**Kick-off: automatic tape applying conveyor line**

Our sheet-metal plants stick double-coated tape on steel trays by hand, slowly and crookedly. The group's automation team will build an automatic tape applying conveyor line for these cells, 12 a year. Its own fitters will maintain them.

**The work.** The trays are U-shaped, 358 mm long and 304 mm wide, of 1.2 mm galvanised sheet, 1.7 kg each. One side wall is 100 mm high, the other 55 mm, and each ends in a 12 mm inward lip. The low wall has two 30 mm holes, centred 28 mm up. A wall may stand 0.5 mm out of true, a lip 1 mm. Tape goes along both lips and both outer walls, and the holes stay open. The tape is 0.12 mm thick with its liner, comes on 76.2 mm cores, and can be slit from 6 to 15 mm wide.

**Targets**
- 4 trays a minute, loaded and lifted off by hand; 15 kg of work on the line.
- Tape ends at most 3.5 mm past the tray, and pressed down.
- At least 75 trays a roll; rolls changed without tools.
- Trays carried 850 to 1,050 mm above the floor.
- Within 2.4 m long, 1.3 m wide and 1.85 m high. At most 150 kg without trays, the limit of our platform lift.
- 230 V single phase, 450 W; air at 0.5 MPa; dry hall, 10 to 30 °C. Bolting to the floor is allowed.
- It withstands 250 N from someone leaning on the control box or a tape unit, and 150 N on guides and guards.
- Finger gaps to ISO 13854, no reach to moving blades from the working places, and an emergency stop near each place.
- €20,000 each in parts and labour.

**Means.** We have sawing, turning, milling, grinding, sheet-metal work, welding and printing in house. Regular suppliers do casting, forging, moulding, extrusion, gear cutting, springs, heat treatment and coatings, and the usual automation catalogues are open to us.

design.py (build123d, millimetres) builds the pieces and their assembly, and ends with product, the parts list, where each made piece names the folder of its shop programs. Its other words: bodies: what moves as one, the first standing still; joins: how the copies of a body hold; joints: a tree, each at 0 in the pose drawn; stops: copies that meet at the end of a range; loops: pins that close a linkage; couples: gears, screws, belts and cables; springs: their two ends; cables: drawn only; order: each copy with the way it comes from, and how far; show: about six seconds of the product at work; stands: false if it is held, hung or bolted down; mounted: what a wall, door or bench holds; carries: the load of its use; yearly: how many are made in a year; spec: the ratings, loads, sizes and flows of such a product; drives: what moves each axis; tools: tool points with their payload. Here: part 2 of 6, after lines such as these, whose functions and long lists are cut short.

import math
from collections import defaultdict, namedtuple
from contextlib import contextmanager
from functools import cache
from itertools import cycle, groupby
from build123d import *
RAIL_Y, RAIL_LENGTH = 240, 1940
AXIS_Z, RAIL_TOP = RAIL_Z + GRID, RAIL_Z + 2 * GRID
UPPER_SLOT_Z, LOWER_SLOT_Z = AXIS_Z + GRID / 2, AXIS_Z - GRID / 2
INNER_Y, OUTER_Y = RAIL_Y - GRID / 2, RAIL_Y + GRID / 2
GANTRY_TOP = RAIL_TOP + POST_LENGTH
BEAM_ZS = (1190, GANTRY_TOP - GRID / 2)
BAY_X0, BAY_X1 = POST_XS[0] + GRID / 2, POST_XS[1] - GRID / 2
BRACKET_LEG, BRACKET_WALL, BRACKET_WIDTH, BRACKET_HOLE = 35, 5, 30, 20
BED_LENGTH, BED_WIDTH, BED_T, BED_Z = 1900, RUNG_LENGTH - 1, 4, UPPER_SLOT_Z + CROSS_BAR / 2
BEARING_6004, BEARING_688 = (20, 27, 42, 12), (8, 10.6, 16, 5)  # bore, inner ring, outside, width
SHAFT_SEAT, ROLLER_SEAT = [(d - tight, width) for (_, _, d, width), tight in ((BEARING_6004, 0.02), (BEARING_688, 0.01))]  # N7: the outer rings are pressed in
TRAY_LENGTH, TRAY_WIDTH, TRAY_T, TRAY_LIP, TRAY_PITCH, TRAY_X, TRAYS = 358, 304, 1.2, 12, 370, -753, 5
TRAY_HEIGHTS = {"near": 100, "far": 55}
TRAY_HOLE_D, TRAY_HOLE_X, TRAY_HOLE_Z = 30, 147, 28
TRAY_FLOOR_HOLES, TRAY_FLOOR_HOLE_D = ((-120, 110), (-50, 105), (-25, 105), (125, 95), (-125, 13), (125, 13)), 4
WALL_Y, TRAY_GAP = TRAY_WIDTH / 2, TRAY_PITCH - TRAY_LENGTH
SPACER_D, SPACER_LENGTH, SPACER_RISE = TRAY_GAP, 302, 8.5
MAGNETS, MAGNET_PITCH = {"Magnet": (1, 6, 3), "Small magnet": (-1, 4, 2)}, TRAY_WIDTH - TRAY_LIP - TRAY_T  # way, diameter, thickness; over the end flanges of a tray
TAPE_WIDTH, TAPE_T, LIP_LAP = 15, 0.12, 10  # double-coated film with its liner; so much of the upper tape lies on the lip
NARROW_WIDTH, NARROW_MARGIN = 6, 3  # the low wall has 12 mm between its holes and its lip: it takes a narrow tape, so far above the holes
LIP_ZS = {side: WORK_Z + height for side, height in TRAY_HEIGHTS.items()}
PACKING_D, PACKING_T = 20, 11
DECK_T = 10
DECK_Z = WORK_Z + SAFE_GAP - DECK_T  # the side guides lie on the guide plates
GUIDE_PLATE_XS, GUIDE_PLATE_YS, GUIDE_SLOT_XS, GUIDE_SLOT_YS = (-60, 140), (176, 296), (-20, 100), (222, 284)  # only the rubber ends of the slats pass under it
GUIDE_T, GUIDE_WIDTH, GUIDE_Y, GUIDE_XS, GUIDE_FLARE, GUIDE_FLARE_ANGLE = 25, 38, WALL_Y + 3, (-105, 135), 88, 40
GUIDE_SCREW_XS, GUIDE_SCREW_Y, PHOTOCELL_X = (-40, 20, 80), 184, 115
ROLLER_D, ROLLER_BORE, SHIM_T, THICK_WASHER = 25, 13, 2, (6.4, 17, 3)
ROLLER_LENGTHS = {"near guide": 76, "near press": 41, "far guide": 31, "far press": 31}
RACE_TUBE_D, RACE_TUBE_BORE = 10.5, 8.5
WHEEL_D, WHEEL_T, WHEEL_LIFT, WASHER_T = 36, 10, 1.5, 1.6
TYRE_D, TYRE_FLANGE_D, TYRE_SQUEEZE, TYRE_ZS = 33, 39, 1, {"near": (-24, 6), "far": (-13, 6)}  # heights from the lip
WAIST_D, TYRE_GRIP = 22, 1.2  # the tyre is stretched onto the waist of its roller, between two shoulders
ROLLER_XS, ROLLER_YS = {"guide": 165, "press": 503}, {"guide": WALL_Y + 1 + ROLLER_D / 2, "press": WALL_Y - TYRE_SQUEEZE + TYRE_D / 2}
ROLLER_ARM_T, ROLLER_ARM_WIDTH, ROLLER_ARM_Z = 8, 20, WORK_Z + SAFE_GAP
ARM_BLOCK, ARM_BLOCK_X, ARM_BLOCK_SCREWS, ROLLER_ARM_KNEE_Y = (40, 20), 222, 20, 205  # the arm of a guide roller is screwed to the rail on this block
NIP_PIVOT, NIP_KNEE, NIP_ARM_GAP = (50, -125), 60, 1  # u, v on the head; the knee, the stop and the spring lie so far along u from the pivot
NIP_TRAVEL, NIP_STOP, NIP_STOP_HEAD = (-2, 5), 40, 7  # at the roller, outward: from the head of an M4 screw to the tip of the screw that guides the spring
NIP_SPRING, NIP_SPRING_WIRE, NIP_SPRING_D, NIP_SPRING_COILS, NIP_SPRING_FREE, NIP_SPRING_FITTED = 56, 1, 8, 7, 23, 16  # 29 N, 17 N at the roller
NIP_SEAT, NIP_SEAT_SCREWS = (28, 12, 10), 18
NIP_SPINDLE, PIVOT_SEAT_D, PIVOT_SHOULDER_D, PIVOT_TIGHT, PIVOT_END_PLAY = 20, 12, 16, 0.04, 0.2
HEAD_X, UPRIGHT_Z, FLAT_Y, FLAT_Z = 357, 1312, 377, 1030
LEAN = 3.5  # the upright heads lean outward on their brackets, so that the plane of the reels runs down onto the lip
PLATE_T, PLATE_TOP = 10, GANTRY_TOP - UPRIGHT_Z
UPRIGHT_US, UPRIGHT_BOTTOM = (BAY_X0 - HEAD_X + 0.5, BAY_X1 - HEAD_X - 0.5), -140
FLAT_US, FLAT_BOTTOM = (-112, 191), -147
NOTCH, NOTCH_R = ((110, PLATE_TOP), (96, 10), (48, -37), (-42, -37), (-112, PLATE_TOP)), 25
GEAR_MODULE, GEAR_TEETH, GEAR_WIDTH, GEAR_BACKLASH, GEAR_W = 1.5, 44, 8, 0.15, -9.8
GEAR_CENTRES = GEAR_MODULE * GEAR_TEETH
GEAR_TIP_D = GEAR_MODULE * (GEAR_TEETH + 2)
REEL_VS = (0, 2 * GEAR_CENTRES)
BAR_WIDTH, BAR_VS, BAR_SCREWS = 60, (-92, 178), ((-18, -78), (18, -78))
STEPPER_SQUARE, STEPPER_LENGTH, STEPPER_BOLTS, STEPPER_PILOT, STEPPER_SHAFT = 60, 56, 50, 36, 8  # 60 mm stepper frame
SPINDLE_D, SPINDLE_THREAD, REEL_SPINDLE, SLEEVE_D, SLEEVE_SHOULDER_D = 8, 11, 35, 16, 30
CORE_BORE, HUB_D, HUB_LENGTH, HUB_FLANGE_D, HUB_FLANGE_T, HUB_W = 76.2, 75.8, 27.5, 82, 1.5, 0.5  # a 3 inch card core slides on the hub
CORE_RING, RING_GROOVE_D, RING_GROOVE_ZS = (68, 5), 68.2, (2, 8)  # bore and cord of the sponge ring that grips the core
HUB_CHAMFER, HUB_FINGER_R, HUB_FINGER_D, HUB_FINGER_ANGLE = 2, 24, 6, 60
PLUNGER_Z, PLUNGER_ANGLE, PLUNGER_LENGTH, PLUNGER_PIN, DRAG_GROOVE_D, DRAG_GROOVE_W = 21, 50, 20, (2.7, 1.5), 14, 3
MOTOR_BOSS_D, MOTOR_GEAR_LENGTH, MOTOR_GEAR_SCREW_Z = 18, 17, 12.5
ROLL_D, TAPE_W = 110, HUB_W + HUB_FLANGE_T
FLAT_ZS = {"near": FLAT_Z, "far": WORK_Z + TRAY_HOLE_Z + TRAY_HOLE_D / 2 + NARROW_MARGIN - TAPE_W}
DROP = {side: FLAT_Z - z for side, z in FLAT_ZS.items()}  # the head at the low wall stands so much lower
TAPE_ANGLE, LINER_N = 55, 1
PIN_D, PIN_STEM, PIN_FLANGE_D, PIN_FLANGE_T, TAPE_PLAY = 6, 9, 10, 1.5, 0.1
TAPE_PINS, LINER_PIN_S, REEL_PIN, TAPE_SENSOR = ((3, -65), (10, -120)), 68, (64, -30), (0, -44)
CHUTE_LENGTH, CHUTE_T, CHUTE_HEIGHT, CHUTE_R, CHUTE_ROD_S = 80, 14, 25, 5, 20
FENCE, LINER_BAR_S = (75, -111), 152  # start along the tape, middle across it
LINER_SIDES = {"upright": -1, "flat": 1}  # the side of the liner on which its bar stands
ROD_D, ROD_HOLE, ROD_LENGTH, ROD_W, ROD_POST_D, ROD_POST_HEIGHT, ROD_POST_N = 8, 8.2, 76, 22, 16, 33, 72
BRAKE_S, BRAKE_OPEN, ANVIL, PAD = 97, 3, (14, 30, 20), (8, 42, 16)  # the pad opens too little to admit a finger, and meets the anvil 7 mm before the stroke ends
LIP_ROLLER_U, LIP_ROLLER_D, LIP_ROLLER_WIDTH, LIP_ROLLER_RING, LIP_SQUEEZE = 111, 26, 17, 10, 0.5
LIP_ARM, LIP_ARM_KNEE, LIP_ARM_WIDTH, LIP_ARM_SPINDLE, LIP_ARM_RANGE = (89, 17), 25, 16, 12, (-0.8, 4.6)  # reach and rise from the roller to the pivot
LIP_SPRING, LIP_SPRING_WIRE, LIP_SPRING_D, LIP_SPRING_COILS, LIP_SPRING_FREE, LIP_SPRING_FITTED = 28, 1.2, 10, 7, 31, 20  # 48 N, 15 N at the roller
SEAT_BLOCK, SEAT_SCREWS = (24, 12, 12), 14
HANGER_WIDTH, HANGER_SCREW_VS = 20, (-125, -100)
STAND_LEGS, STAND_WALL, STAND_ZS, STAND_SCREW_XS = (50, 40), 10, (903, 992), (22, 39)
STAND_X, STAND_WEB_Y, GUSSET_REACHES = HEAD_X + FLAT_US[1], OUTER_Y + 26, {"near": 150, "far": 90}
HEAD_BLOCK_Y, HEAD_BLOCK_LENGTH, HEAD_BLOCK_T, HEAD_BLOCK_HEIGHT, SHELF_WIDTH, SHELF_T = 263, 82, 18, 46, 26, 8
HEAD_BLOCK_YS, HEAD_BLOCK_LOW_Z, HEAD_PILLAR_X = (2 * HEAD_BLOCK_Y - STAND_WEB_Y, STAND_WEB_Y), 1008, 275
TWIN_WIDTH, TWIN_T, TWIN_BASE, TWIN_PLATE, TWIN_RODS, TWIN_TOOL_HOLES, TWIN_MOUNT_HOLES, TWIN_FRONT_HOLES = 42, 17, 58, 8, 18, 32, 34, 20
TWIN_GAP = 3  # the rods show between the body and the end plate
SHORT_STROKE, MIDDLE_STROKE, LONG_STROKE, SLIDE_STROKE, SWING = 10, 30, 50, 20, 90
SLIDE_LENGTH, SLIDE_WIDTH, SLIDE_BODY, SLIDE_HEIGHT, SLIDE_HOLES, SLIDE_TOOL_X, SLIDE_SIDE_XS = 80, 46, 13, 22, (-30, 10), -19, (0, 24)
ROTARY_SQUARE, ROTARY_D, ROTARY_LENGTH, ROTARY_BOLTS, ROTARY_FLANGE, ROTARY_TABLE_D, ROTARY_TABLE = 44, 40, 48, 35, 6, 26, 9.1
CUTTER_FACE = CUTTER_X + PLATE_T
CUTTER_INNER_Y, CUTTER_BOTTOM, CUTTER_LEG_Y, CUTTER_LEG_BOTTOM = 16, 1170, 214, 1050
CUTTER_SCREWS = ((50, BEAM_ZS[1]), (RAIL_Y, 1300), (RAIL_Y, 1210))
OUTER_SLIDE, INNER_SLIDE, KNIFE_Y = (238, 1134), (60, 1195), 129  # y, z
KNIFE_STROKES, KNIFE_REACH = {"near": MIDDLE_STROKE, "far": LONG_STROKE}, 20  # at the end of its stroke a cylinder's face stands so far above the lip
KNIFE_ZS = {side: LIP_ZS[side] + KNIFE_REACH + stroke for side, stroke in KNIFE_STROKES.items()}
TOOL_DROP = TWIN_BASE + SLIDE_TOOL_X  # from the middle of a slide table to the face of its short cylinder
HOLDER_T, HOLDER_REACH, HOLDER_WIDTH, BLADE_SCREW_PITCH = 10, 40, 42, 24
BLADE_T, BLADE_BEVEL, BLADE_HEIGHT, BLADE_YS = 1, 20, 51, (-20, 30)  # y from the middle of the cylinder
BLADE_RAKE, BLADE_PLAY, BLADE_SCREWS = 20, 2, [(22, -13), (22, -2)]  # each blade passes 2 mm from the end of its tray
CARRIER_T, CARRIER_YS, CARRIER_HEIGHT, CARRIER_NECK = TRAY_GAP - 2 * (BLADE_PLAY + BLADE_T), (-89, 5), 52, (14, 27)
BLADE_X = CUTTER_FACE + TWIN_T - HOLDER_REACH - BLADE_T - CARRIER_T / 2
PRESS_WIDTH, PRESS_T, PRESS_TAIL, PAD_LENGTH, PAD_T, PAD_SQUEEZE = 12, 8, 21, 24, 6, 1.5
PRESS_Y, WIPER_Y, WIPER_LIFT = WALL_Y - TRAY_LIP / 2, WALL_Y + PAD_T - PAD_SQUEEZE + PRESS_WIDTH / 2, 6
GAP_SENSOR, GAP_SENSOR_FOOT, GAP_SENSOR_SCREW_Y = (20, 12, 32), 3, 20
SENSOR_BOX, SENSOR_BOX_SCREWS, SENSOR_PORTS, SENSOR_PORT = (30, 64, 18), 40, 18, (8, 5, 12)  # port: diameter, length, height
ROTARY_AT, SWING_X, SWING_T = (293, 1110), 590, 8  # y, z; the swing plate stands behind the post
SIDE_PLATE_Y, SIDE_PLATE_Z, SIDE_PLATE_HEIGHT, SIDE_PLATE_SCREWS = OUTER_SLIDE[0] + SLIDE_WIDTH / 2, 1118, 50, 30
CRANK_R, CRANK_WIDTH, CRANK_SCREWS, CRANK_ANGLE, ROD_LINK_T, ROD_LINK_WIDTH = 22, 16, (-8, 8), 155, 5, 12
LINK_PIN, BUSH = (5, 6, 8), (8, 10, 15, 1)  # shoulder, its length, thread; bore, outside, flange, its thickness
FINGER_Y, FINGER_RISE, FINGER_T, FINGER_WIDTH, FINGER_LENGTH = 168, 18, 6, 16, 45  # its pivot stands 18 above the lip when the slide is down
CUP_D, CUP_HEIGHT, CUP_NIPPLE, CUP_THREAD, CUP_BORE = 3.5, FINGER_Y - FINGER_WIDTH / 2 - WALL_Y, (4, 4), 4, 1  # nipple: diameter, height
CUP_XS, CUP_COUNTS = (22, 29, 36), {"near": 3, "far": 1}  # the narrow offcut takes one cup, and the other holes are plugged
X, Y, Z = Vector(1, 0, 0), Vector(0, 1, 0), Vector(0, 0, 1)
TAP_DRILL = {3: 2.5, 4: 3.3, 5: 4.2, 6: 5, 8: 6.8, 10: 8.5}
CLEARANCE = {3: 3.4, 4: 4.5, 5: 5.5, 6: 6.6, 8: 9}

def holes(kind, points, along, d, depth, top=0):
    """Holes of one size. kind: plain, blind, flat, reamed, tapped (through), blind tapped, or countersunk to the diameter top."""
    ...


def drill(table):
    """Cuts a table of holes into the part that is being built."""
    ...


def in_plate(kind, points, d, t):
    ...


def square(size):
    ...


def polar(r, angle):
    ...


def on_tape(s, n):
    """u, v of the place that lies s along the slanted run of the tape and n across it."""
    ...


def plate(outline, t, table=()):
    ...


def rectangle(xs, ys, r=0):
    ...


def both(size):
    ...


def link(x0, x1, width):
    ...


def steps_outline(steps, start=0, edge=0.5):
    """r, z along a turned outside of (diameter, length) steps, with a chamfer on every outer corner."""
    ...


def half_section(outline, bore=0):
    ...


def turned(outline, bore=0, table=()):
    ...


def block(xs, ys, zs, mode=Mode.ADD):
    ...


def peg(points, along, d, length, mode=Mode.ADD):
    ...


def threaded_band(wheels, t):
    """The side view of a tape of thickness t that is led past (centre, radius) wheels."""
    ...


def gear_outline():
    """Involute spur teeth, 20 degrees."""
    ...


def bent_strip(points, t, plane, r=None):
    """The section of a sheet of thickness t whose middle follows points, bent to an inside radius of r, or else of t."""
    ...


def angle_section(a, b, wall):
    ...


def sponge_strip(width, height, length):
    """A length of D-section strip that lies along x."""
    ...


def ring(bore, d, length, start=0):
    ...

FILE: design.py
# ---------------------------------------------------------------- work, guides and rollers

def make_tray():
    y, lip = WALL_Y - TRAY_T / 2, WALL_Y - TRAY_LIP
    near, far = (height - TRAY_T / 2 for height in TRAY_HEIGHTS.values())
    with BuildPart() as part:
        extrude(bent_strip([(-lip, near), (-y, near), (-y, TRAY_T / 2), (y, TRAY_T / 2), (y, far), (lip, far)], TRAY_T, Plane.YZ), TRAY_LENGTH / 2, both=True)
        for end in both(TRAY_LENGTH):
            for s, top in ((-1, near), (1, far)):
                block((end, end - math.copysign(TRAY_T, end)), (s * lip, s * y), (4 * TRAY_T, top - 4 * TRAY_T))
        peg([(s * TRAY_HOLE_X, WALL_Y, TRAY_HOLE_Z) for s in (-1, 1)], -Y, TRAY_HOLE_D, TRAY_T, Mode.SUBTRACT)
        drill(in_plate("plain", TRAY_FLOOR_HOLES, TRAY_FLOOR_HOLE_D, TRAY_T))
    return part.part


MAGNET_POCKETS = [h for way, d, t in MAGNETS.values() for h in holes("flat", [(x, 0, way * SPACER_D / 2) for x in both(MAGNET_PITCH)], -way * Z, d + 0.1, t)]


def make_spacer_rod():
    """It keeps the gap for the knives. Two strong magnets hold it on the end flanges of the tray ahead, with which it leaves; two weak ones keep the next tray close."""
    with BuildPart() as part:
        with BuildSketch(Plane.YZ):
            Circle(SPACER_D / 2)
        extrude(amount=SPACER_LENGTH / 2, both=True)
        drill(MAGNET_POCKETS)
    return part.part


def magnet(name):
    return turned(steps_outline([MAGNETS[name][1:]], edge=0.2))


def make_magnet():
    return magnet("Magnet")


def make_small_magnet():
    return magnet("Small magnet")


PACKING_OUTLINE = steps_outline([(PACKING_D, PACKING_T)])


def make_packing():
    return turned(PACKING_OUTLINE, CLEARANCE[6])


def make_guide_packing():
    return turned(steps_outline([(PACKING_D, DECK_Z - RAIL_TOP)]), CLEARANCE[6])


def pillar_outline(side):
    return steps_outline([(PACKING_D, FLAT_ZS[side] - PLATE_T - RAIL_TOP)])


def make_near_head_pillar():
    return turned(pillar_outline("near"), CLEARANCE[8])


def make_far_head_pillar():
    return turned(pillar_outline("far"), CLEARANCE[8])


GUIDE_PLATE_HOLES = in_plate("tapped", [(x, GUIDE_SCREW_Y) for x in GUIDE_SCREW_XS], 6, DECK_T)
SIDE_GUIDE_HOLES = (in_plate("plain", [(x, GUIDE_SCREW_Y) for x in GUIDE_SCREW_XS], CLEARANCE[6], GUIDE_T)
                    + holes("blind", [(PHOTOCELL_X, GUIDE_Y, GUIDE_T / 2)], Y, CLEARANCE[8], GUIDE_WIDTH / 2)
                    + holes("tapped", [(PHOTOCELL_X, GUIDE_Y + GUIDE_WIDTH, GUIDE_T / 2)], -Y, 8, GUIDE_WIDTH / 2))


def make_guide_plate():
    with BuildPart() as part:
        with BuildSketch():
            add(rectangle(GUIDE_PLATE_XS, GUIDE_PLATE_YS, 2))
            with Locations([(x, sum(GUIDE_SLOT_YS) / 2) for x in GUIDE_SLOT_XS]):
                SlotCenterToCenter(GUIDE_SLOT_YS[1] - GUIDE_SLOT_YS[0], 7.5, rotation=90, mode=Mode.SUBTRACT)
        extrude(amount=DECK_T)
        drill(GUIDE_PLATE_HOLES)
    return part.part


def side_guide_outline():
    knee, flare = Vector(GUIDE_XS[0], GUIDE_Y), polar(GUIDE_FLARE, 180 - GUIDE_FLARE_ANGLE)
    back = knee + Vector(GUIDE_WIDTH * math.tan(math.radians(GUIDE_FLARE_ANGLE / 2)), GUIDE_WIDTH)
    with BuildSketch() as outline:
        Polygon((GUIDE_XS[1], GUIDE_Y), (GUIDE_XS[1], back.Y), back, knee + flare + polar(GUIDE_WIDTH, 90 - GUIDE_FLARE_ANGLE), knee + flare, knee, align=None)
        for corner, r in ((knee, 80), (back, 80 - GUIDE_WIDTH)):
            fillet(outline.vertices().sort_by_distance(corner)[0], r)
    return outline.sketch


def make_side_guide():
    return plate(side_guide_outline(), GUIDE_T, SIDE_GUIDE_HOLES)


GUIDE_ROLLER_AT, ROLLER_ARM_SCREWS = Vector(ROLLER_XS["guide"], ROLLER_YS["guide"]), [(ARM_BLOCK_X + x, RAIL_Y) for x in both(ARM_BLOCK_SCREWS)]
ROLLER_ARM_HOLES = in_plate("tapped", [tuple(GUIDE_ROLLER_AT)[:2]], 6, ROLLER_ARM_T) + in_plate("plain", ROLLER_ARM_SCREWS, CLEARANCE[6], ROLLER_ARM_T)
ARM_BLOCK_HOLES = in_plate("plain", [(x, 0) for x in both(ARM_BLOCK_SCREWS)], CLEARANCE[6], ROLLER_ARM_Z - RAIL_TOP)
WHEEL_OUTLINE, WHEEL_BORE = steps_outline([(WHEEL_D, WHEEL_T)], edge=1.5), ROLLER_D + 0.05
WHEEL_HOLES = holes("tapped", [(WHEEL_D / 2, 0, WHEEL_T / 2)], -X, 4, (WHEEL_D - ROLLER_D) / 2 + 1)


def make_roller_arm():
    """It reaches round the post to the guide roller."""
    knee, half = Vector(ARM_BLOCK_X, ROLLER_ARM_KNEE_Y), ROLLER_ARM_WIDTH / 2
    with BuildSketch() as outline:
        add(rectangle([ARM_BLOCK_X + x for x in both(ARM_BLOCK[0])], (knee.Y - ROLLER_ARM_WIDTH, RAIL_Y + half), 4))
        SlotCenterPoint((GUIDE_ROLLER_AT + knee) / 2, knee, ROLLER_ARM_WIDTH)
    return plate(outline.sketch, ROLLER_ARM_T, ROLLER_ARM_HOLES)


def make_arm_block():
    return plate(rectangle(both(ARM_BLOCK[0]), both(ARM_BLOCK[1])), ROLLER_ARM_Z - RAIL_TOP, ARM_BLOCK_HOLES)


def roller_outline(name):
    return steps_outline([(ROLLER_D, ROLLER_LENGTHS[name])])


def roller(name):
    seats = [h for z, way in ((0, Z), (ROLLER_LENGTHS[name], -Z)) for h in holes("flat", [(0, 0, z)], way, *ROLLER_SEAT)]  # seats of 688 bearings
    return turned(roller_outline(name), ROLLER_BORE, seats)


def make_near_guide_roller():
    return roller("near guide")


def make_far_guide_roller():
    return roller("far guide")


NIP_ARM_TOP = -PLATE_T - NIP_ARM_GAP  # from the top of a flat head plate
WAISTS = {side: [LIP_ZS[side] + z - (FLAT_ZS[side] + NIP_ARM_TOP + THICK_WASHER[2] + SHIM_T) for z in zs] for side, zs in TYRE_ZS.items()}


def press_roller(side):
    with BuildPart() as part:
        add(roller(f"{side} press"))
        revolve(half_section([(ROLLER_D, z) for z in WAISTS[side]], WAIST_D), Axis.Z, mode=Mode.SUBTRACT)
    return part.part


def make_near_press_roller():
    return press_roller("near")


def make_far_press_roller():
    return press_roller("far")


def race_tube_length(name):
    return ROLLER_LENGTHS[name] - 2 * BEARING_688[3]


def make_near_race_tube():  # stands between the inner rings
    return ring(RACE_TUBE_BORE, RACE_TUBE_D, race_tube_length("near guide"))


def make_near_press_race_tube():
    return ring(RACE_TUBE_BORE, RACE_TUBE_D, race_tube_length("near press"))


def make_far_race_tube():
    return ring(RACE_TUBE_BORE, RACE_TUBE_D, race_tube_length("far guide"))


def make_lip_wheel():
    """It is set 1.5 mm above the lip on a guide roller, and keeps a tray from riding up."""
    return turned(WHEEL_OUTLINE, WHEEL_BORE, WHEEL_HOLES)


TYRE_BORE, TYRE_KNEE = WAIST_D - TYRE_GRIP, -2 * TRAY_T


def tyre(side):
    """Silicone of 20 Shore A, which the adhesive doesn't stick to. Its cone turns the edge of the lip tape down; its sleeve presses both tapes on the wall."""
    (bottom, top), r, flange_r = TYRE_ZS[side], TYRE_D / 2, TYRE_FLANGE_D / 2
    return turned([(r - 1, bottom), (r, bottom + 1), (r, TYRE_KNEE), (flange_r, TYRE_KNEE + flange_r - r), (flange_r, top)], TYRE_BORE)


def make_press_tyre():
    return tyre("near")


def make_short_press_tyre():
    return tyre("far")


NIP_ROLLER = Vector(ROLLER_XS["press"] - HEAD_X, ROLLER_YS["press"] - FLAT_Y)
NIP_ARM = NIP_ROLLER - Vector(NIP_PIVOT)
NIP_RANGE = [math.degrees(travel / NIP_ARM.X) for travel in NIP_TRAVEL]
NIP_STOP_SCREW = (NIP_PIVOT[0] + NIP_STOP, NIP_PIVOT[1] + NIP_TRAVEL[0] * NIP_STOP / NIP_ARM.X - (ROLLER_ARM_WIDTH + NIP_STOP_HEAD) / 2)
NIP_SEAT_AT = Vector(NIP_PIVOT) + Vector(NIP_SPRING, ROLLER_ARM_WIDTH / 2 + NIP_SPRING_FITTED + NIP_SEAT[1] / 2)
NIP_SEAT_BOLTS = [(NIP_SEAT_AT.X + u, NIP_SEAT_AT.Y) for u in both(NIP_SEAT_SCREWS)]
NIP_ARM_HOLES = in_plate("reamed", [(0, 0)], PIVOT_SEAT_D, ROLLER_ARM_T) + in_plate("tapped", [(NIP_ARM.X, NIP_ARM.Y)], 6, ROLLER_ARM_T)
NIP_SEAT_HOLES = (in_plate("plain", [(x, 0) for x in both(NIP_SEAT_SCREWS)], CLEARANCE[4], NIP_SEAT[2])
                  + holes("tapped", [(0, NIP_SEAT[1] / 2, NIP_ARM_GAP + ROLLER_ARM_T / 2)], -Y, 5, NIP_SEAT[1]))
PIVOT_SLEEVE_OUTLINE = steps_outline([(PIVOT_SHOULDER_D, NIP_SPINDLE - NIP_ARM_GAP - ROLLER_ARM_T), (PIVOT_SEAT_D + PIVOT_TIGHT, ROLLER_ARM_T + NIP_ARM_GAP - PIVOT_END_PLAY)])


def make_nip_arm():
    """It is drawn about its pivot."""
    knee = Vector(NIP_KNEE, 0)
    with BuildSketch() as outline:
        add(link(0, NIP_KNEE, ROLLER_ARM_WIDTH))
        SlotCenterPoint((NIP_ARM + knee) / 2, knee, ROLLER_ARM_WIDTH)
    return plate(outline.sketch, ROLLER_ARM_T, NIP_ARM_HOLES)


def make_pivot_sleeve():
    """The arm is pressed on down to its shoulder; it runs greased on the spindle, and stands on the spindle's head."""
    return turned(PIVOT_SLEEVE_OUTLINE, SPINDLE_D)


def make_nip_seat():
    return plate(rectangle(both(NIP_SEAT[0]), both(NIP_SEAT[1])), NIP_SEAT[2], NIP_SEAT_HOLES)


def make_nip_spring():
    return ring(NIP_SPRING_D - 2 * NIP_SPRING_WIRE, NIP_SPRING_D, NIP_SPRING_FITTED)


def make_roller_bearing_inner():
    return ring(BEARING_688[0], BEARING_688[1], BEARING_688[3])


def make_roller_bearing_outer():
    return ring(BEARING_688[1] + 0.1, BEARING_688[2], BEARING_688[3])


def make_shim_ring():
    return ring(SPINDLE_D + 0.1, 10.4, SHIM_T)


def barrel_sensor(d, length):
    with BuildPart() as part:
        peg([(0, 0, 0)], -Z, d, length)
        with BuildSketch():
            RegularPolygon(0.8 * d, 6, major_radius=False)
        extrude(amount=0.5 * d)
        peg([(0, 0, 0)], Z, d, 14)
    return part.part


def make_photocell():
    return barrel_sensor(8, 30)


def make_outfeed_photocell():
    return barrel_sensor(8, BED_T)


def make_gap_sensor():
    length, width, height = GAP_SENSOR
    with BuildPart() as part:
        block(both(length), both(width), (0, height))
        block(both(length), (0, GAP_SENSOR_SCREW_Y + 10), (0, GAP_SENSOR_FOOT))
        peg([(0, 0, height)], -Z, 6, 0.5, Mode.SUBTRACT)  # lens
        drill(in_plate("plain", [(0, GAP_SENSOR_SCREW_Y)], CLEARANCE[6], GAP_SENSOR_FOOT))
    return part.part


def make_sensor_box():
    (length, width, height), (d, reach, z) = SENSOR_BOX, SENSOR_PORT
    with BuildPart() as part:
        extrude(rectangle(both(length), both(width), 2), height)
        for s in (-1, 1):
            peg([(x, s * width / 2, z) for x in both(SENSOR_PORTS)], s * Y, d, reach)  # keyed M8 sockets
        drill(in_plate("plain", [(0, y) for y in both(SENSOR_BOX_SCREWS)], CLEARANCE[6], height))
    return part.part


def make_tape_sensor():
    return barrel_sensor(5, PLATE_T)


# ---------------------------------------------------------------- tape heads

TAPE_LIFT = TAPE_T / 2 + 0.03  # from what the tape lies on to its middle
PIN_R, LINER_PIN = PIN_D / 2 + TAPE_LIFT, on_tape(LINER_PIN_S, LINER_N + PIN_D / 2 + TAPE_LIFT)
PINS = (*TAPE_PINS, LINER_PIN, REEL_PIN)
ANVIL_FACE = LINER_N - TAPE_LIFT
PAD_FACE = ANVIL_FACE + TAPE_T + BRAKE_OPEN
BRAKE_N = PAD_FACE + PAD[0]
ANVIL_SCREWS = [on_tape(BRAKE_S + s, ANVIL_FACE - ANVIL[0] / 2) for s in (-8, 8)]
BRAKE_SCREWS = [on_tape(BRAKE_S + s, BRAKE_N + TWIN_FRONT_HOLES) for s in both(TWIN_MOUNT_HOLES)]
CHUTES = {kind: (FENCE, (LINER_BAR_S, LINER_N + side * (TAPE_LIFT + CHUTE_T / 2))) for kind, side in LINER_SIDES.items()}
ROD_POSTS = {kind: [on_tape(s + CHUTE_ROD_S, n + ROD_POST_N) for s, n in bars] for kind, bars in CHUTES.items()}
LEANING = polar(1, LEAN)


def upright_v(z, w):
    """v of the place on an upright head that stands w out of its plate at the height z."""
    return (z - UPRIGHT_Z + w * LEANING.Y) / LEANING.X


LIP_VS = {side: upright_v(z, TAPE_W + LIP_LAP - 2 * TRAY_T) for side, z in LIP_ZS.items()}
UPRIGHT_YS = {side: WALL_Y - LIP_LAP - v * LEANING.Y - TAPE_W * LEANING.X for side, v in LIP_VS.items()}
LIP_ROLLERS = {side: Vector(LIP_ROLLER_U, v + LIP_ROLLER_D / 2 - LIP_SQUEEZE) for side, v in LIP_VS.items()}
LIP_PIVOTS = {side: centre + Vector(LIP_ARM) for side, centre in LIP_ROLLERS.items()}
HANGER_SCREWS = [(LIP_ROLLER_U + LIP_ARM[0], v) for v in HANGER_SCREW_VS]
BRACKET_SEATS = [(x - HEAD_X, way, upright_v(z, BRACKET_HOLE)) for x, way, z in ((BAY_X0, 1, BEAM_ZS[1]), (BAY_X0, 1, BEAM_ZS[0]), (BAY_X1, -1, BEAM_ZS[1]))]


def head_plate_holes(kind):
    return (in_plate("reamed", PINS, PIN_D, PLATE_T) + in_plate("tapped", BAR_SCREWS, 6, PLATE_T) + in_plate("tapped", BRAKE_SCREWS, 3, PLATE_T)
            + in_plate("plain", ANVIL_SCREWS, CLEARANCE[4], PLATE_T) + in_plate("plain", ROD_POSTS[kind], CLEARANCE[5], PLATE_T) + in_plate("tapped", [TAPE_SENSOR], 5, PLATE_T))


UPRIGHT_PLATE_HOLES = head_plate_holes("upright") + in_plate("tapped", [(u + way * BRACKET_HOLE, v) for u, way, v in BRACKET_SEATS] + HANGER_SCREWS, 6, PLATE_T)
FLAT_PLATE_HOLES = (head_plate_holes("flat") + in_plate("plain", [(HEAD_PILLAR_X - HEAD_X, RAIL_Y - FLAT_Y)], CLEARANCE[6], PLATE_T)
                    + in_plate("tapped", [NIP_PIVOT], 6, PLATE_T) + in_plate("tapped", [NIP_STOP_SCREW, *NIP_SEAT_BOLTS], 4, PLATE_T)  # for the sprung arm
                    + holes("blind tapped", [(FLAT_US[1], y - FLAT_Y, PLATE_T / 2) for y in HEAD_BLOCK_YS], -X, 5, 14))


def head_plate_outline(us, bottom):
    with BuildSketch() as outline:
        corner = [(us[0], PLATE_TOP)] if us[0] < NOTCH[-1][0] else []
        Polygon((us[0], bottom), (us[1], bottom), (us[1], PLATE_TOP), *NOTCH, *corner, align=None)
        fillet([outline.vertices().sort_by_distance((u, v, 0))[0] for u, v in (NOTCH if corner else NOTCH[:-1])], NOTCH_R)
    return outline.sketch


def make_upright_head_plate():
    return plate(head_plate_outline(UPRIGHT_US, UPRIGHT_BOTTOM), PLATE_T, UPRIGHT_PLATE_HOLES)


def make_flat_head_plate():
    return plate(head_plate_outline(FLAT_US, FLAT_BOTTOM), PLATE_T, FLAT_PLATE_HOLES)


STEPPER_SCREWS = [(u, GEAR_CENTRES + v) for u, v in square(STEPPER_BOLTS)]
REEL_BAR_HOLES = (in_plate("tapped", [(0, v) for v in REEL_VS], 6, PLATE_T) + in_plate("plain", BAR_SCREWS, CLEARANCE[6], PLATE_T)
                  + holes("countersunk", [(u, v, PLATE_T) for u, v in STEPPER_SCREWS], -Z, CLEARANCE[4], PLATE_T, 9))


def make_reel_bar():
    with BuildPart() as part:
        extrude(rectangle(both(BAR_WIDTH + 2), BAR_VS, 2), PLATE_T)
        peg([(0, GEAR_CENTRES, 0)], Z, STEPPER_PILOT + 0.3, PLATE_T, Mode.SUBTRACT)
        peg([(*TAPE_SENSOR, 0)], Z, 16, PLATE_T, Mode.SUBTRACT)  # room for the tape sensor and its socket wrench
        drill(REEL_BAR_HOLES)
    return part.part


STEPPER_THREADS = holes("flat", [(x, y, 0) for x, y in square(STEPPER_BOLTS)], -Z, 4, 9)


def make_stepper():
    with BuildPart() as part:
        for z, length, corner in ((0, 10, 3), (-10, STEPPER_LENGTH - 20, 9), (10 - STEPPER_LENGTH, 10, 3)):
            with BuildSketch(Plane.XY.offset(z)) as body:
                Rectangle(STEPPER_SQUARE, STEPPER_SQUARE)
                chamfer(body.vertices(), corner)
            extrude(amount=-length)
        peg([(0, 0, 0)], Z, STEPPER_PILOT, 1.6)
        block((-STEPPER_SQUARE / 2, -STEPPER_SQUARE / 2 - 7), both(16), (-STEPPER_LENGTH, 10 - STEPPER_LENGTH))  # keyed socket
        peg([(0, 0, 1.6)], -Z, STEPPER_SHAFT + 0.1, STEPPER_LENGTH + 1.6, Mode.SUBTRACT)
        drill(STEPPER_THREADS)
    return part.part


def make_stepper_shaft():
    with BuildPart() as part:
        peg([(0, 0, -STEPPER_LENGTH)], Z, STEPPER_SHAFT, STEPPER_LENGTH + 26)
        block((STEPPER_SHAFT / 2 - 0.5, STEPPER_SHAFT), both(STEPPER_SHAFT), (11, 26), Mode.SUBTRACT)
    return part.part


SLEEVE_SHOULDER, DRAG_GROOVE_Z = HUB_W - GEAR_W - 0.2, HUB_W - GEAR_W + PLUNGER_Z - DRAG_GROOVE_W / 2
REEL_GEAR_STEPS = [(GEAR_TIP_D, GEAR_WIDTH), (SLEEVE_SHOULDER_D, SLEEVE_SHOULDER - GEAR_WIDTH), (SLEEVE_D - 0.1, REEL_SPINDLE - 0.4 - SLEEVE_SHOULDER)]
MOTOR_GEAR_STEPS = [(GEAR_TIP_D, GEAR_WIDTH), (MOTOR_BOSS_D, MOTOR_GEAR_LENGTH - GEAR_WIDTH)]
REEL_GEAR_BORE = SPINDLE_D + 0.1
MOTOR_GEAR_HOLES = holes("tapped", [(MOTOR_BOSS_D / 2, 0, MOTOR_GEAR_SCREW_Z)], -X, 4, MOTOR_BOSS_D / 2 - 2)


def gear(steps, bore, table=()):
    with BuildPart() as part:
        extrude(gear_outline(), GEAR_WIDTH, dir=Z)
        revolve(half_section(steps_outline(steps)[4:]), Axis.Z)
        peg([(0, 0, 0)], Z, bore, sum(length for _, length in steps), Mode.SUBTRACT)
        drill(table)
    return part.part


def make_reel_gear():
    """The hub turns on its sleeve; the plunger in the hub runs in the groove, keeps the hub on and drags."""
    with BuildPart() as part:
        add(gear(REEL_GEAR_STEPS, REEL_GEAR_BORE))
        revolve(half_section([(SLEEVE_D, DRAG_GROOVE_Z + z) for z in (0, DRAG_GROOVE_W)], DRAG_GROOVE_D), Axis.Z, mode=Mode.SUBTRACT)
    return part.part


def make_motor_gear():
    return gear(MOTOR_GEAR_STEPS, STEPPER_SHAFT, MOTOR_GEAR_HOLES)


HUB_OUTLINE = [(HUB_FLANGE_D / 2 - 0.4, 0), (HUB_FLANGE_D / 2, 0.4), (HUB_FLANGE_D / 2, HUB_FLANGE_T), (HUB_D / 2, HUB_FLANGE_T),
               (HUB_D / 2, HUB_LENGTH - HUB_CHAMFER), (HUB_D / 2 - HUB_CHAMFER, HUB_LENGTH)]
RING_GROOVE = [(HUB_D / 2, RING_GROOVE_ZS[0]), *[(RING_GROOVE_D / 2, z) for z in RING_GROOVE_ZS], (HUB_D / 2, RING_GROOVE_ZS[1])]
HUB_THREAD_R = 20
HUB_HOLES = (holes("blind", [(HUB_D / 2, 0, PLUNGER_Z)], -X, CLEARANCE[6], HUB_D / 2 - HUB_THREAD_R)
             + holes("tapped", [(HUB_THREAD_R, 0, PLUNGER_Z)], -X, 6, HUB_THREAD_R - SLEEVE_D / 2 + 1)
             + holes("blind", [polar(HUB_FINGER_R, HUB_FINGER_ANGLE) + Z * HUB_LENGTH], -Z, HUB_FINGER_D, 8))  # to wind on by hand

def make_reel_hub():
    return turned([*HUB_OUTLINE[:4], *RING_GROOVE, *HUB_OUTLINE[4:]], SLEEVE_D, HUB_HOLES)


def make_spring_plunger():
    """z = 0 is its outer end; the pin is drawn pushed in as far as it sits."""
    pin_d, pin_out = PLUNGER_PIN
    return socket_screw([(pin_d / 2, -PLUNGER_LENGTH - pin_out), (pin_d / 2, -PLUNGER_LENGTH), *shank(6, PLUNGER_LENGTH)], 3, 2.5)


def make_core_ring():
    """Drawn free. A core squeezes it by a fifth with 55 N in all, and slides over it with 45 N; one that is 0.8 too large is still held with 25 N."""
    bore, cord = CORE_RING
    with BuildPart() as part:
        Torus((bore + cord) / 2, cord / 2)
    return part.part


def make_tape_roll():  # its card core is drawn in one with it
    return ring(CORE_BORE, ROLL_D, TAPE_WIDTH)


def make_liner_roll():
    return make_tape_roll()


def make_narrow_tape_roll():
    return ring(CORE_BORE, ROLL_D, NARROW_WIDTH)


def make_narrow_liner_roll():
    return make_narrow_tape_roll()


ROLL_R = ROLL_D / 2 + TAPE_LIFT


def web(kind, roller, r, squeeze, width=TAPE_WIDTH):
    """From the lower roll past two pins and under the roller, where the tape stays on the work. Its liner goes on round the roller,
    along the guide bar, through the brake and past two more pins to the upper roll. Only the liner touches a pin, roller or bar."""
    side, bar_r = LINER_SIDES[kind], CHUTE_R + TAPE_LIFT
    bar_end = on_tape(LINER_BAR_S + CHUTE_LENGTH - CHUTE_R, LINER_N + side * bar_r)
    wheels = [((0, REEL_VS[0]), -ROLL_R), *[(pin, PIN_R) for pin in TAPE_PINS], (roller + Y * (squeeze + 2 * TAPE_LIFT), r + TAPE_LIFT),
              (bar_end, -side * bar_r), (LINER_PIN, -PIN_R), (REEL_PIN, PIN_R), ((0, REEL_VS[1]), ROLL_R)]
    return plate(threaded_band(wheels, TAPE_T), width)


def make_near_lip_tape():
    return web("upright", LIP_ROLLERS["near"], LIP_ROLLER_D / 2, LIP_SQUEEZE)


def make_far_lip_tape():
    return web("upright", LIP_ROLLERS["far"], LIP_ROLLER_D / 2, LIP_SQUEEZE)


def make_wall_tape():
    return web("flat", NIP_ROLLER, TYRE_D / 2, TYRE_SQUEEZE)


def make_narrow_wall_tape():
    return web("flat", NIP_ROLLER, TYRE_D / 2, TYRE_SQUEEZE, NARROW_WIDTH)


LIP_ARM_W = -WASHER_T - PLATE_T / 2
SEAT_GAP = (LIP_SPRING + SEAT_BLOCK[0] / 2) * math.tan(math.radians(-LIP_ARM_RANGE[0]))  # without a tray the arm sinks onto its seat
SEAT_AT = Vector(-LIP_SPRING, -LIP_ARM_WIDTH / 2 - SEAT_GAP - SEAT_BLOCK[1] / 2)  # from the pivot
LIP_ARM_HOLES = (in_plate("reamed", [(0, 0)], SPINDLE_D, PLATE_T) + in_plate("tapped", [(-LIP_ARM[0], -LIP_ARM[1])], 6, PLATE_T)
                 + holes("plain", [(-LIP_SPRING, LIP_ARM_WIDTH / 2, PLATE_T / 2)], -Y, CLEARANCE[5], LIP_ARM_WIDTH))
SEAT_HOLES = (in_plate("tapped", [(x, 0) for x in both(SEAT_SCREWS)], 4, SEAT_BLOCK[2])
              + holes("tapped", [(0, SEAT_BLOCK[1] / 2, -LIP_ARM_W)], -Y, 4, SEAT_BLOCK[1]))
HANGER_VS = sorted(v - pivot.Y for v in HANGER_SCREW_VS for pivot in LIP_PIVOTS.values())  # a pair of holes for each side of the conveyor
HANGER_HOLES = (in_plate("tapped", [(0, 0)], 6, PLATE_T) + in_plate("plain", [(0, v) for v in HANGER_VS], CLEARANCE[6], PLATE_T)
                + in_plate("plain", [(SEAT_AT.X + x, SEAT_AT.Y) for x in both(SEAT_SCREWS)], CLEARANCE[4], PLATE_T))


def make_lip_arm():
    """It is drawn about its pivot."""
    roller, knee = -Vector(LIP_ARM), Vector(LIP_ARM_KNEE - LIP_ARM[0], 0)
    with BuildSketch() as outline:
        add(link(knee.X, 0, LIP_ARM_WIDTH))
        SlotCenterPoint((roller + knee) / 2, knee, LIP_ARM_WIDTH)
    return plate(outline.sketch, PLATE_T, LIP_ARM_HOLES)


def make_lip_hanger():
    half, toe, top = HANGER_WIDTH / 2, SEAT_AT.X - SEAT_BLOCK[0] / 2, HANGER_VS[-1] + HANGER_WIDTH / 2
    sole, instep = (SEAT_AT.Y + v for v in both(SEAT_BLOCK[1]))
    with BuildSketch() as outline:
        Polygon((toe, sole), (half, sole), (half, top), (-half, top), (-half, instep), (toe, instep), align=None)
        fillet(outline.vertices(), 2)
    return plate(outline.sketch, PLATE_T, HANGER_HOLES)


def make_spring_seat():
    return plate(rectangle(both(SEAT_BLOCK[0]), both(SEAT_BLOCK[1])), SEAT_BLOCK[2], SEAT_HOLES)


def make_lip_spring():
    return ring(LIP_SPRING_D - 2 * LIP_SPRING_WIRE, LIP_SPRING_D, LIP_SPRING_FITTED)


def make_lip_roller():
    return turned(steps_outline([(LIP_ROLLER_D, LIP_ROLLER_WIDTH)], 1), LIP_ROLLER_RING + 0.1)


def make_lip_roller_bearing():
    return ring(6.05, LIP_ROLLER_RING, LIP_ROLLER_WIDTH + 2)


PIN_STEM_D = PIN_D - 0.04  # the stem is set in a reamed hole with retaining compound


def pin_groove(width):
    return TAPE_W - TAPE_PLAY, TAPE_W + width + TAPE_PLAY


def pin_blank(width):
    return steps_outline([(PIN_STEM_D, PIN_STEM), (PIN_FLANGE_D, pin_groove(width)[1] + PIN_FLANGE_T)], -PIN_STEM)


def guide_pin(width):
    """Coated with PTFE, so that the liner slides on it."""
    with BuildPart() as part:
        revolve(half_section(pin_blank(width)), Axis.Z)
        revolve(half_section([(PIN_FLANGE_D, z) for z in pin_groove(width)], PIN_D), Axis.Z, mode=Mode.SUBTRACT)
    return part.part


def make_guide_pin():
    return guide_pin(TAPE_WIDTH)


def make_narrow_guide_pin():
    return guide_pin(NARROW_WIDTH)


CHUTE_HOLES = (holes("tapped", [(CHUTE_ROD_S, -CHUTE_T / 2, ROD_W - TAPE_W)], Y, 6, CHUTE_T)
               + in_plate("plain", [(x, 0) for x in (8, 34, 52, 70)], CLEARANCE[4], CHUTE_HEIGHT))


def make_tape_guide_bar():
    """The liner runs along one of a head's two bars and round its end; the other fences off the sticky side of the tape."""
    return plate(rectangle((0, CHUTE_LENGTH), both(CHUTE_T), CHUTE_R), CHUTE_HEIGHT, CHUTE_HOLES)


ROD_THREAD, ROD_RELIEF, ROD_RELIEF_D = 11, 2, 4.6
GUIDE_ROD_OUTLINE = steps_outline([(6, ROD_THREAD - ROD_RELIEF), (ROD_RELIEF_D, ROD_RELIEF), (ROD_D, ROD_LENGTH)], -ROD_THREAD)
ROD_POST_OUTLINE = steps_outline([(ROD_POST_D, ROD_POST_HEIGHT)])
ROD_POST_HOLES = (holes("plain", [(ROD_POST_D / 2, 0, ROD_W)], -X, ROD_HOLE, ROD_POST_D) + holes("blind tapped", [(0, 0, 0)], Z, 5, 12)
                  + holes("tapped", [(0, 0, ROD_POST_HEIGHT)], -Z, 4, ROD_POST_HEIGHT - ROD_W - 2))


def make_guide_rod():
    return turned(GUIDE_ROD_OUTLINE)


def make_rod_post():
    return turned(ROD_POST_OUTLINE, table=ROD_POST_HOLES)


ANVIL_HOLES = holes("blind tapped", [(0, y, 0) for y in (-8, 8)], Z, 4, 12)
PAD_HOLES = holes("countersunk", [(PAD[0], y, 0) for y in both(TWIN_TOOL_HOLES)], -X, CLEARANCE[3], PAD[0], 7.5)


def make_anvil():
    return plate(rectangle(both(ANVIL[0]), both(ANVIL[1])), ANVIL[2], ANVIL_HOLES)


def make_brake_pad():
    with BuildPart() as part:
        block((0, PAD[0]), both(PAD[1]), both(PAD[2]))
        drill(PAD_HOLES)
    return part.part


STAND_HEIGHT = STAND_ZS[1] - STAND_ZS[0]
STAND_ROWS = (STAND_ZS[1] - UPPER_SLOT_Z, UPPER_SLOT_Z - STAND_ZS[0] + DROP["far"])  # one row for each side of the conveyor
STAND_WEB_ZS = (STAND_ROWS[0], STAND_HEIGHT - STAND_ROWS[0])
STAND_HOLES = (holes("plain", [(x, 0, z) for x in STAND_SCREW_XS for z in STAND_ROWS], Y, CLEARANCE[6], STAND_WALL)
               + holes("plain", [(0, STAND_WEB_Y - OUTER_Y, z) for z in STAND_WEB_ZS], X, CLEARANCE[5], STAND_WALL))
GUSSET_SCREWS = [(STAND_WEB_Y, STAND_ZS[0] + z) for z in STAND_WEB_ZS] + [(y, HEAD_BLOCK_LOW_Z) for y in HEAD_BLOCK_YS]
GUSSET_HOLES = in_plate("tapped", [(y - OUTER_Y, z - RAIL_TOP) for y, z in GUSSET_SCREWS], 5, PLATE_T)
HEAD_BLOCK_ZS = (HEAD_BLOCK_LOW_Z, FLAT_Z - PLATE_T / 2)
HEAD_BLOCK_HOLES = holes("plain", [(0, y - HEAD_BLOCK_Y, z - STAND_ZS[1]) for y in HEAD_BLOCK_YS for z in HEAD_BLOCK_ZS], X, CLEARANCE[5], HEAD_BLOCK_T)


def make_head_stand():
    return plate(angle_section(*STAND_LEGS, STAND_WALL), STAND_HEIGHT, STAND_HOLES)


def gusset(side):
    top, tip, heel, foot = FLAT_Z - PLATE_T - RAIL_TOP, GUSSET_REACHES[side], FLAT_Y + FLAT_BOTTOM - OUTER_Y, STAND_ZS[0] - RAIL_TOP
    with BuildSketch() as outline:
        Polygon((1, foot), (STAND_LEGS[1], foot), (tip, top - 12), (tip, top), (heel, top), (heel, top - 24), (1, top - 24), align=None)
    return plate(outline.sketch, PLATE_T, GUSSET_HOLES)


def make_near_gusset():
    return gusset("near")


def make_far_gusset():
    return gusset("far")


def make_head_block():
    with BuildPart() as part:
        block((0, HEAD_BLOCK_T), both(HEAD_BLOCK_LENGTH), (0, HEAD_BLOCK_HEIGHT))
        block((0, SHELF_WIDTH), both(HEAD_BLOCK_LENGTH), (0, SHELF_T))
        drill(HEAD_BLOCK_HOLES)
    return part.part


# ---------------------------------------------------------------- air actuators

def twin_rear_holes(stroke):
    return TWIN_BASE + stroke - 10


TWIN_THREADS = holes("flat", [(0, y, TWIN_T / 2) for y in both(TWIN_TOOL_HOLES)], -X, 3, TWIN_PLATE)
TWIN_GRIP = TWIN_T - 3.5


def twin_rod_body(stroke):
    """Bore 10. It lies on z = 0 and pushes along x; x = 0 is the face of its end plate."""
    back = -TWIN_BASE - stroke
    with BuildPart() as part:
        block((back, -TWIN_PLATE - TWIN_GAP), both(TWIN_WIDTH), (0, TWIN_T))
        peg([(-TWIN_PLATE, y, TWIN_T / 2) for y in both(TWIN_RODS)], -X, 6.1, stroke + 30, Mode.SUBTRACT)
        mounts = [(-x, y, TWIN_T) for x in (TWIN_FRONT_HOLES, twin_rear_holes(stroke)) for y in both(TWIN_MOUNT_HOLES)]
        drill(holes("plain", mounts, -Z, CLEARANCE[3], TWIN_T) + holes("flat", mounts, -Z, 6, TWIN_T - TWIN_GRIP))
        block((back, -TWIN_PLATE), both(4), (TWIN_T - 3, TWIN_T), Mode.SUBTRACT)  # groove of the position switches
    return part.part


def twin_rods(stroke):
    with BuildPart() as part:
        block((-TWIN_PLATE, 0), both(TWIN_WIDTH - 1), (0.5, TWIN_T - 0.5))
        peg([(-TWIN_PLATE, y, TWIN_T / 2) for y in both(TWIN_RODS)], -X, 6, stroke + 28)
        drill(TWIN_THREADS)
    return part.part


def make_short_cylinder():
    return twin_rod_body(SHORT_STROKE)


def make_short_cylinder_rods():
    return twin_rods(SHORT_STROKE)


def make_middle_cylinder():
    return twin_rod_body(MIDDLE_STROKE)


def make_middle_cylinder_rods():
    return twin_rods(MIDDLE_STROKE)


def make_long_cylinder():
    return twin_rod_body(LONG_STROKE)


def make_long_cylinder_rods():
    return twin_rods(LONG_STROKE)


SLIDE_GRIP, SLIDE_SIDE_Z = SLIDE_BODY - 4.5, (SLIDE_BODY + SLIDE_HEIGHT) / 2
SLIDE_THREADS = (holes("flat", [(SLIDE_TOOL_X, y, SLIDE_HEIGHT) for y in both(TWIN_MOUNT_HOLES)], -Z, 3, 8)
                 + [h for s in (-1, 1) for h in holes("flat", [(x, s * SLIDE_WIDTH / 2, SLIDE_SIDE_Z) for x in SLIDE_SIDE_XS], -s * Y, 4, 9)])


def make_slide_body():
    with BuildPart() as part:
        block(both(SLIDE_LENGTH), both(SLIDE_WIDTH - 2), (0, SLIDE_BODY))
        peg([(SLIDE_LENGTH / 2, y, 7) for y in (-12, 12)], -X, 6.1, 60, Mode.SUBTRACT)
        peg([(-SLIDE_LENGTH / 2, y, 7) for y in (-15, 15)], -X, 7, 9)  # stroke adjusters
        mounts = [(x, 0, SLIDE_BODY) for x in SLIDE_HOLES]
        drill(holes("plain", mounts, -Z, CLEARANCE[4], SLIDE_BODY) + holes("flat", mounts, -Z, 7.5, SLIDE_BODY - SLIDE_GRIP))
    return part.part


def make_slide_table():
    with BuildPart() as part:
        block(both(SLIDE_LENGTH), both(SLIDE_WIDTH), (SLIDE_BODY + 0.1, SLIDE_HEIGHT))
        block((SLIDE_LENGTH / 2, SLIDE_LENGTH / 2 + 8), both(SLIDE_WIDTH), (2, SLIDE_HEIGHT))
        peg([(SLIDE_LENGTH / 2, y, 7) for y in (-12, 12)], -X, 6, 58)
        drill(SLIDE_THREADS + holes("plain", [(x, 0, SLIDE_HEIGHT) for x in SLIDE_HOLES], -Z, 7.5, SLIDE_HEIGHT - SLIDE_BODY))
    return part.part


def make_rotary_body():
    """z = 0 is the face of its flange, and its table stands out below."""
    with BuildPart() as part:
        extrude(rectangle(both(ROTARY_SQUARE), both(ROTARY_SQUARE), 3), ROTARY_FLANGE)
        revolve(half_section(steps_outline([(ROTARY_D, ROTARY_LENGTH), (24, 18)], edge=1)), Axis.Z)  # and the cap of its switches
        peg([(x, 0, ROTARY_LENGTH) for x in (-13, 13)], Z, 11, 32)  # speed controllers
        peg([(0, 0, 0)], Z, 12.1, 25, Mode.SUBTRACT)
        drill(in_plate("plain", square(ROTARY_BOLTS), CLEARANCE[4], ROTARY_FLANGE))
    return part.part


ROTARY_THREADS = holes("flat", [(x, 0, -ROTARY_TABLE) for x in CRANK_SCREWS], Z, 3, 8)


def make_rotary_table():
    return turned([(ROTARY_TABLE_D / 2, -ROTARY_TABLE), (ROTARY_TABLE_D / 2, -0.1), (6, -0.1), (6, 25)], table=ROTARY_THREADS)


# ---------------------------------------------------------------- cutter units

def on_cutter_plate(points):
    return [(y, z - GANTRY_TOP) for y, z in points]


KNIFE_SCREWS = [(KNIFE_Y + y, KNIFE_ZS[side] + twin_rear_holes(stroke)) for side, stroke in KNIFE_STROKES.items() for y in both(TWIN_MOUNT_HOLES)]
CUTTER_PLATE_HOLES = (in_plate("plain", on_cutter_plate(CUTTER_SCREWS), CLEARANCE[6], PLATE_T) + in_plate("tapped", on_cutter_plate(KNIFE_SCREWS), 3, PLATE_T)
                      + in_plate("tapped", on_cutter_plate([(y, z - x) for y, z in (OUTER_SLIDE, INNER_SLIDE) for x in SLIDE_HOLES]), 4, PLATE_T))


def make_cutter_plate():
    corners = [(CUTTER_INNER_Y, CUTTER_BOTTOM), (CUTTER_LEG_Y, CUTTER_BOTTOM), (CUTTER_LEG_Y, CUTTER_LEG_BOTTOM), (OUTER_Y, CUTTER_LEG_BOTTOM), (OUTER_Y, GANTRY_TOP), (CUTTER_INNER_Y, GANTRY_TOP)]
    with BuildSketch() as outline:
        Polygon(*on_cutter_plate(corners), align=None)
        fillet(outline.vertices(), 2)
    return plate(outline.sketch, PLATE_T, CUTTER_PLATE_HOLES)


HOLDER_XS = (TWIN_T / 2 - HOLDER_REACH, TWIN_T / 2)
BLADE_BOLTS = [(HOLDER_T / 2, y) for y in both(BLADE_SCREW_PITCH)]
MAIN_HOLDER_HOLES = (in_plate("plain", [(0, y) for y in both(TWIN_TOOL_HOLES)], CLEARANCE[3], HOLDER_T)
                     + holes("blind tapped", [(HOLDER_XS[0], y, z) for z, y in BLADE_BOLTS], X, 3, 8))
CARRIER_HOLES = in_plate("plain", BLADE_BOLTS + BLADE_SCREWS, CLEARANCE[3], CARRIER_T)
BLADE_EDGE = [Vector(BLADE_HEIGHT - (BLADE_YS[1] - y) * math.tan(math.radians(BLADE_RAKE)), y) for y in BLADE_YS]


def make_main_blade_holder():
    return plate(rectangle(HOLDER_XS, both(HOLDER_WIDTH)), HOLDER_T, MAIN_HOLDER_HOLES)


def make_blade_carrier():
    """x runs down from the face of the cylinder. It stands between the two blades, and ahead of their edges but for the outer 25 mm."""
    (inner, outer), (neck, nose) = CARRIER_YS, CARRIER_NECK
    with BuildSketch() as outline:
        Polygon((0, inner), (CARRIER_HEIGHT, inner), (CARRIER_HEIGHT, outer), (neck, outer), (neck, nose), (0, nose), align=None)
        fillet(outline.vertices(), 2)
    return plate(outline.sketch, CARRIER_T, CARRIER_HOLES)


def blade_blank():
    with BuildSketch() as outline:
        Polygon((0, BLADE_YS[0]), *BLADE_EDGE, (0, BLADE_YS[1]), align=None)
    return plate(outline.sketch, BLADE_T, in_plate("plain", BLADE_BOLTS + BLADE_SCREWS, CLEARANCE[3], BLADE_T))


def make_main_blade():
    """Its raked edge slices the taut tapes close to the end of a tray, and goes on 6 mm past the lower one."""
    rise = polar(1, BLADE_BEVEL)
    with BuildPart() as part:
        add(blade_blank())
        split(bisect_by=Plane(BLADE_EDGE[0], z_dir=-polar(rise.Y, -BLADE_RAKE) - Z * rise.X))
    return part.part


def make_twin_blade():
    with BuildPart() as part:
        add(mirror(make_main_blade(), Plane.XZ, mode=Mode.PRIVATE))
    return part.part


PRESS_REACHES = {"press": PRESS_Y - INNER_SLIDE[0], "wiper": OUTER_SLIDE[0] - WIPER_Y}
PRESS_SOLES = {"press": INNER_SLIDE[1] - TOOL_DROP - PRESS_T, "wiper": OUTER_SLIDE[1] - TOOL_DROP - PRESS_T}
PRESS_LIFTS = {"press": SLIDE_STROKE + SHORT_STROKE + PAD_T - PAD_SQUEEZE, "wiper": WIPER_LIFT}  # from the lip to the end of the foot, at rest
PRESS_FOOT_HOLES = holes("blind tapped", [(0, 0, 0)], Z, 4, 14)


def press_holes(duty):
    return in_plate("plain", [(x, 0) for x in both(TWIN_TOOL_HOLES)], CLEARANCE[3], PRESS_T) + in_plate("plain", [(PRESS_REACHES[duty], 0)], CLEARANCE[4], PRESS_T)


def press_bar(duty):
    return plate(rectangle((-PRESS_TAIL, PRESS_REACHES[duty] + PRESS_WIDTH / 2), both(PRESS_WIDTH)), PRESS_T, press_holes(duty))


def make_end_press():
    """Its pad presses both cut ends of the lip tape down."""
    return press_bar("press")


def make_end_wiper():
    """Its pad wipes down the wall over the cut ends of both tapes."""
    return press_bar("wiper")


def foot_length(side, duty):
    return PRESS_SOLES[duty] - LIP_ZS[side] - PRESS_LIFTS[duty]


def press_foot(side, duty):
    return plate(rectangle(both(PAD_LENGTH), both(PRESS_WIDTH)), foot_length(side, duty), PRESS_FOOT_HOLES)


def make_near_press_foot():
    return press_foot("near", "press")


def make_far_press_foot():
    return press_foot("far", "press")


def make_near_wiper_foot():
    return press_foot("near", "wiper")


def make_far_wiper_foot():
    return press_foot("far", "wiper")


def make_press_pad():
    return sponge_strip(PRESS_WIDTH, PAD_T, PAD_LENGTH)


# The rotary table turns the suction finger through a crank, a link and a lever of the crank's length. Places on the swing plate are y, z from the table's axis.
FINGER_PIVOTS = {side: Vector(FINGER_Y, z + FINGER_RISE + SLIDE_STROKE) - Vector(ROTARY_AT) for side, z in LIP_ZS.items()}
SWING_PLATE_SCREWS = [(SIDE_PLATE_Y + SWING_T / 2 - ROTARY_AT[0], SIDE_PLATE_Z + z - ROTARY_AT[1]) for z in both(SIDE_PLATE_SCREWS)]
ROTARY_SCREWS = square(ROTARY_BOLTS)[2:]
SIDE_PLATE_LENGTH = CUTTER_FACE + SLIDE_HEIGHT + 1 - SWING_X - SWING_T
SLIDE_SIDE_SCREWS = [(CUTTER_FACE + SLIDE_SIDE_Z - SWING_X - SWING_T, OUTER_SLIDE[1] - x - SIDE_PLATE_Z) for x in SLIDE_SIDE_XS]
SIDE_PLATE_HOLES = in_plate("plain", SLIDE_SIDE_SCREWS, CLEARANCE[4], SWING_T) + holes("blind tapped", [(0, y, SWING_T / 2) for y in both(SIDE_PLATE_SCREWS)], X, 4, 14)
CRANK_HOLES = holes("countersunk", [(x, 0, SWING_T) for x in CRANK_SCREWS], -Z, CLEARANCE[3], SWING_T, 6.8) + in_plate("tapped", [(CRANK_R, 0)], 4, SWING_T)
LEVER_HOLES = (in_plate("reamed", [(0, 0)], BUSH[0], SWING_T) + in_plate("tapped", [(CRANK_R, 0)], 4, SWING_T)
               + holes("tapped", [(-CRANK_WIDTH / 2, 0, SWING_T / 2)], X, 4, (CRANK_WIDTH - BUSH[0]) / 2 + 1))
CRANK_X = SWING_X - ROTARY_TABLE  # the outer faces of crank and lever
FINGER_Z = BLADE_X - CRANK_X - FINGER_T / 2
SWING_JOURNAL, JOURNAL_LENGTH = BUSH[0] - 0.04, SWING_X + SWING_T + BUSH[3] + 0.1 - CRANK_X
SWING_ROD_OUTLINE = steps_outline([(SWING_JOURNAL, JOURNAL_LENGTH), (BUSH[1], FINGER_Z - JOURNAL_LENGTH), (SWING_JOURNAL, FINGER_T)], edge=0.3)
SWING_ROD_HOLES = (holes("blind", [(0, 0, 0)], Z, TAP_DRILL[5], FINGER_Z + FINGER_T / 2 + 0.5) + holes("blind tapped", [(0, 0, 0)], Z, 5, 5)
                   + holes("plain", [(BUSH[0] / 2, 0, FINGER_Z + FINGER_T / 2)], -X, TAP_DRILL[3], BUSH[0] / 2 - 1))
FINGER_HOLES = (in_plate("reamed", [(0, 0)], BUSH[0], FINGER_T) + holes("plain", [(FINGER_LENGTH, 0, FINGER_T / 2)], -X, TAP_DRILL[4], FINGER_LENGTH - BUSH[0] / 2 + 1)
                + holes("blind tapped", [(FINGER_LENGTH, 0, FINGER_T / 2)], -X, 4, 6.5)
                + holes("blind tapped", [(x, -FINGER_WIDTH / 2, FINGER_T / 2) for x in CUP_XS], Y, 3, CUP_THREAD + 2))
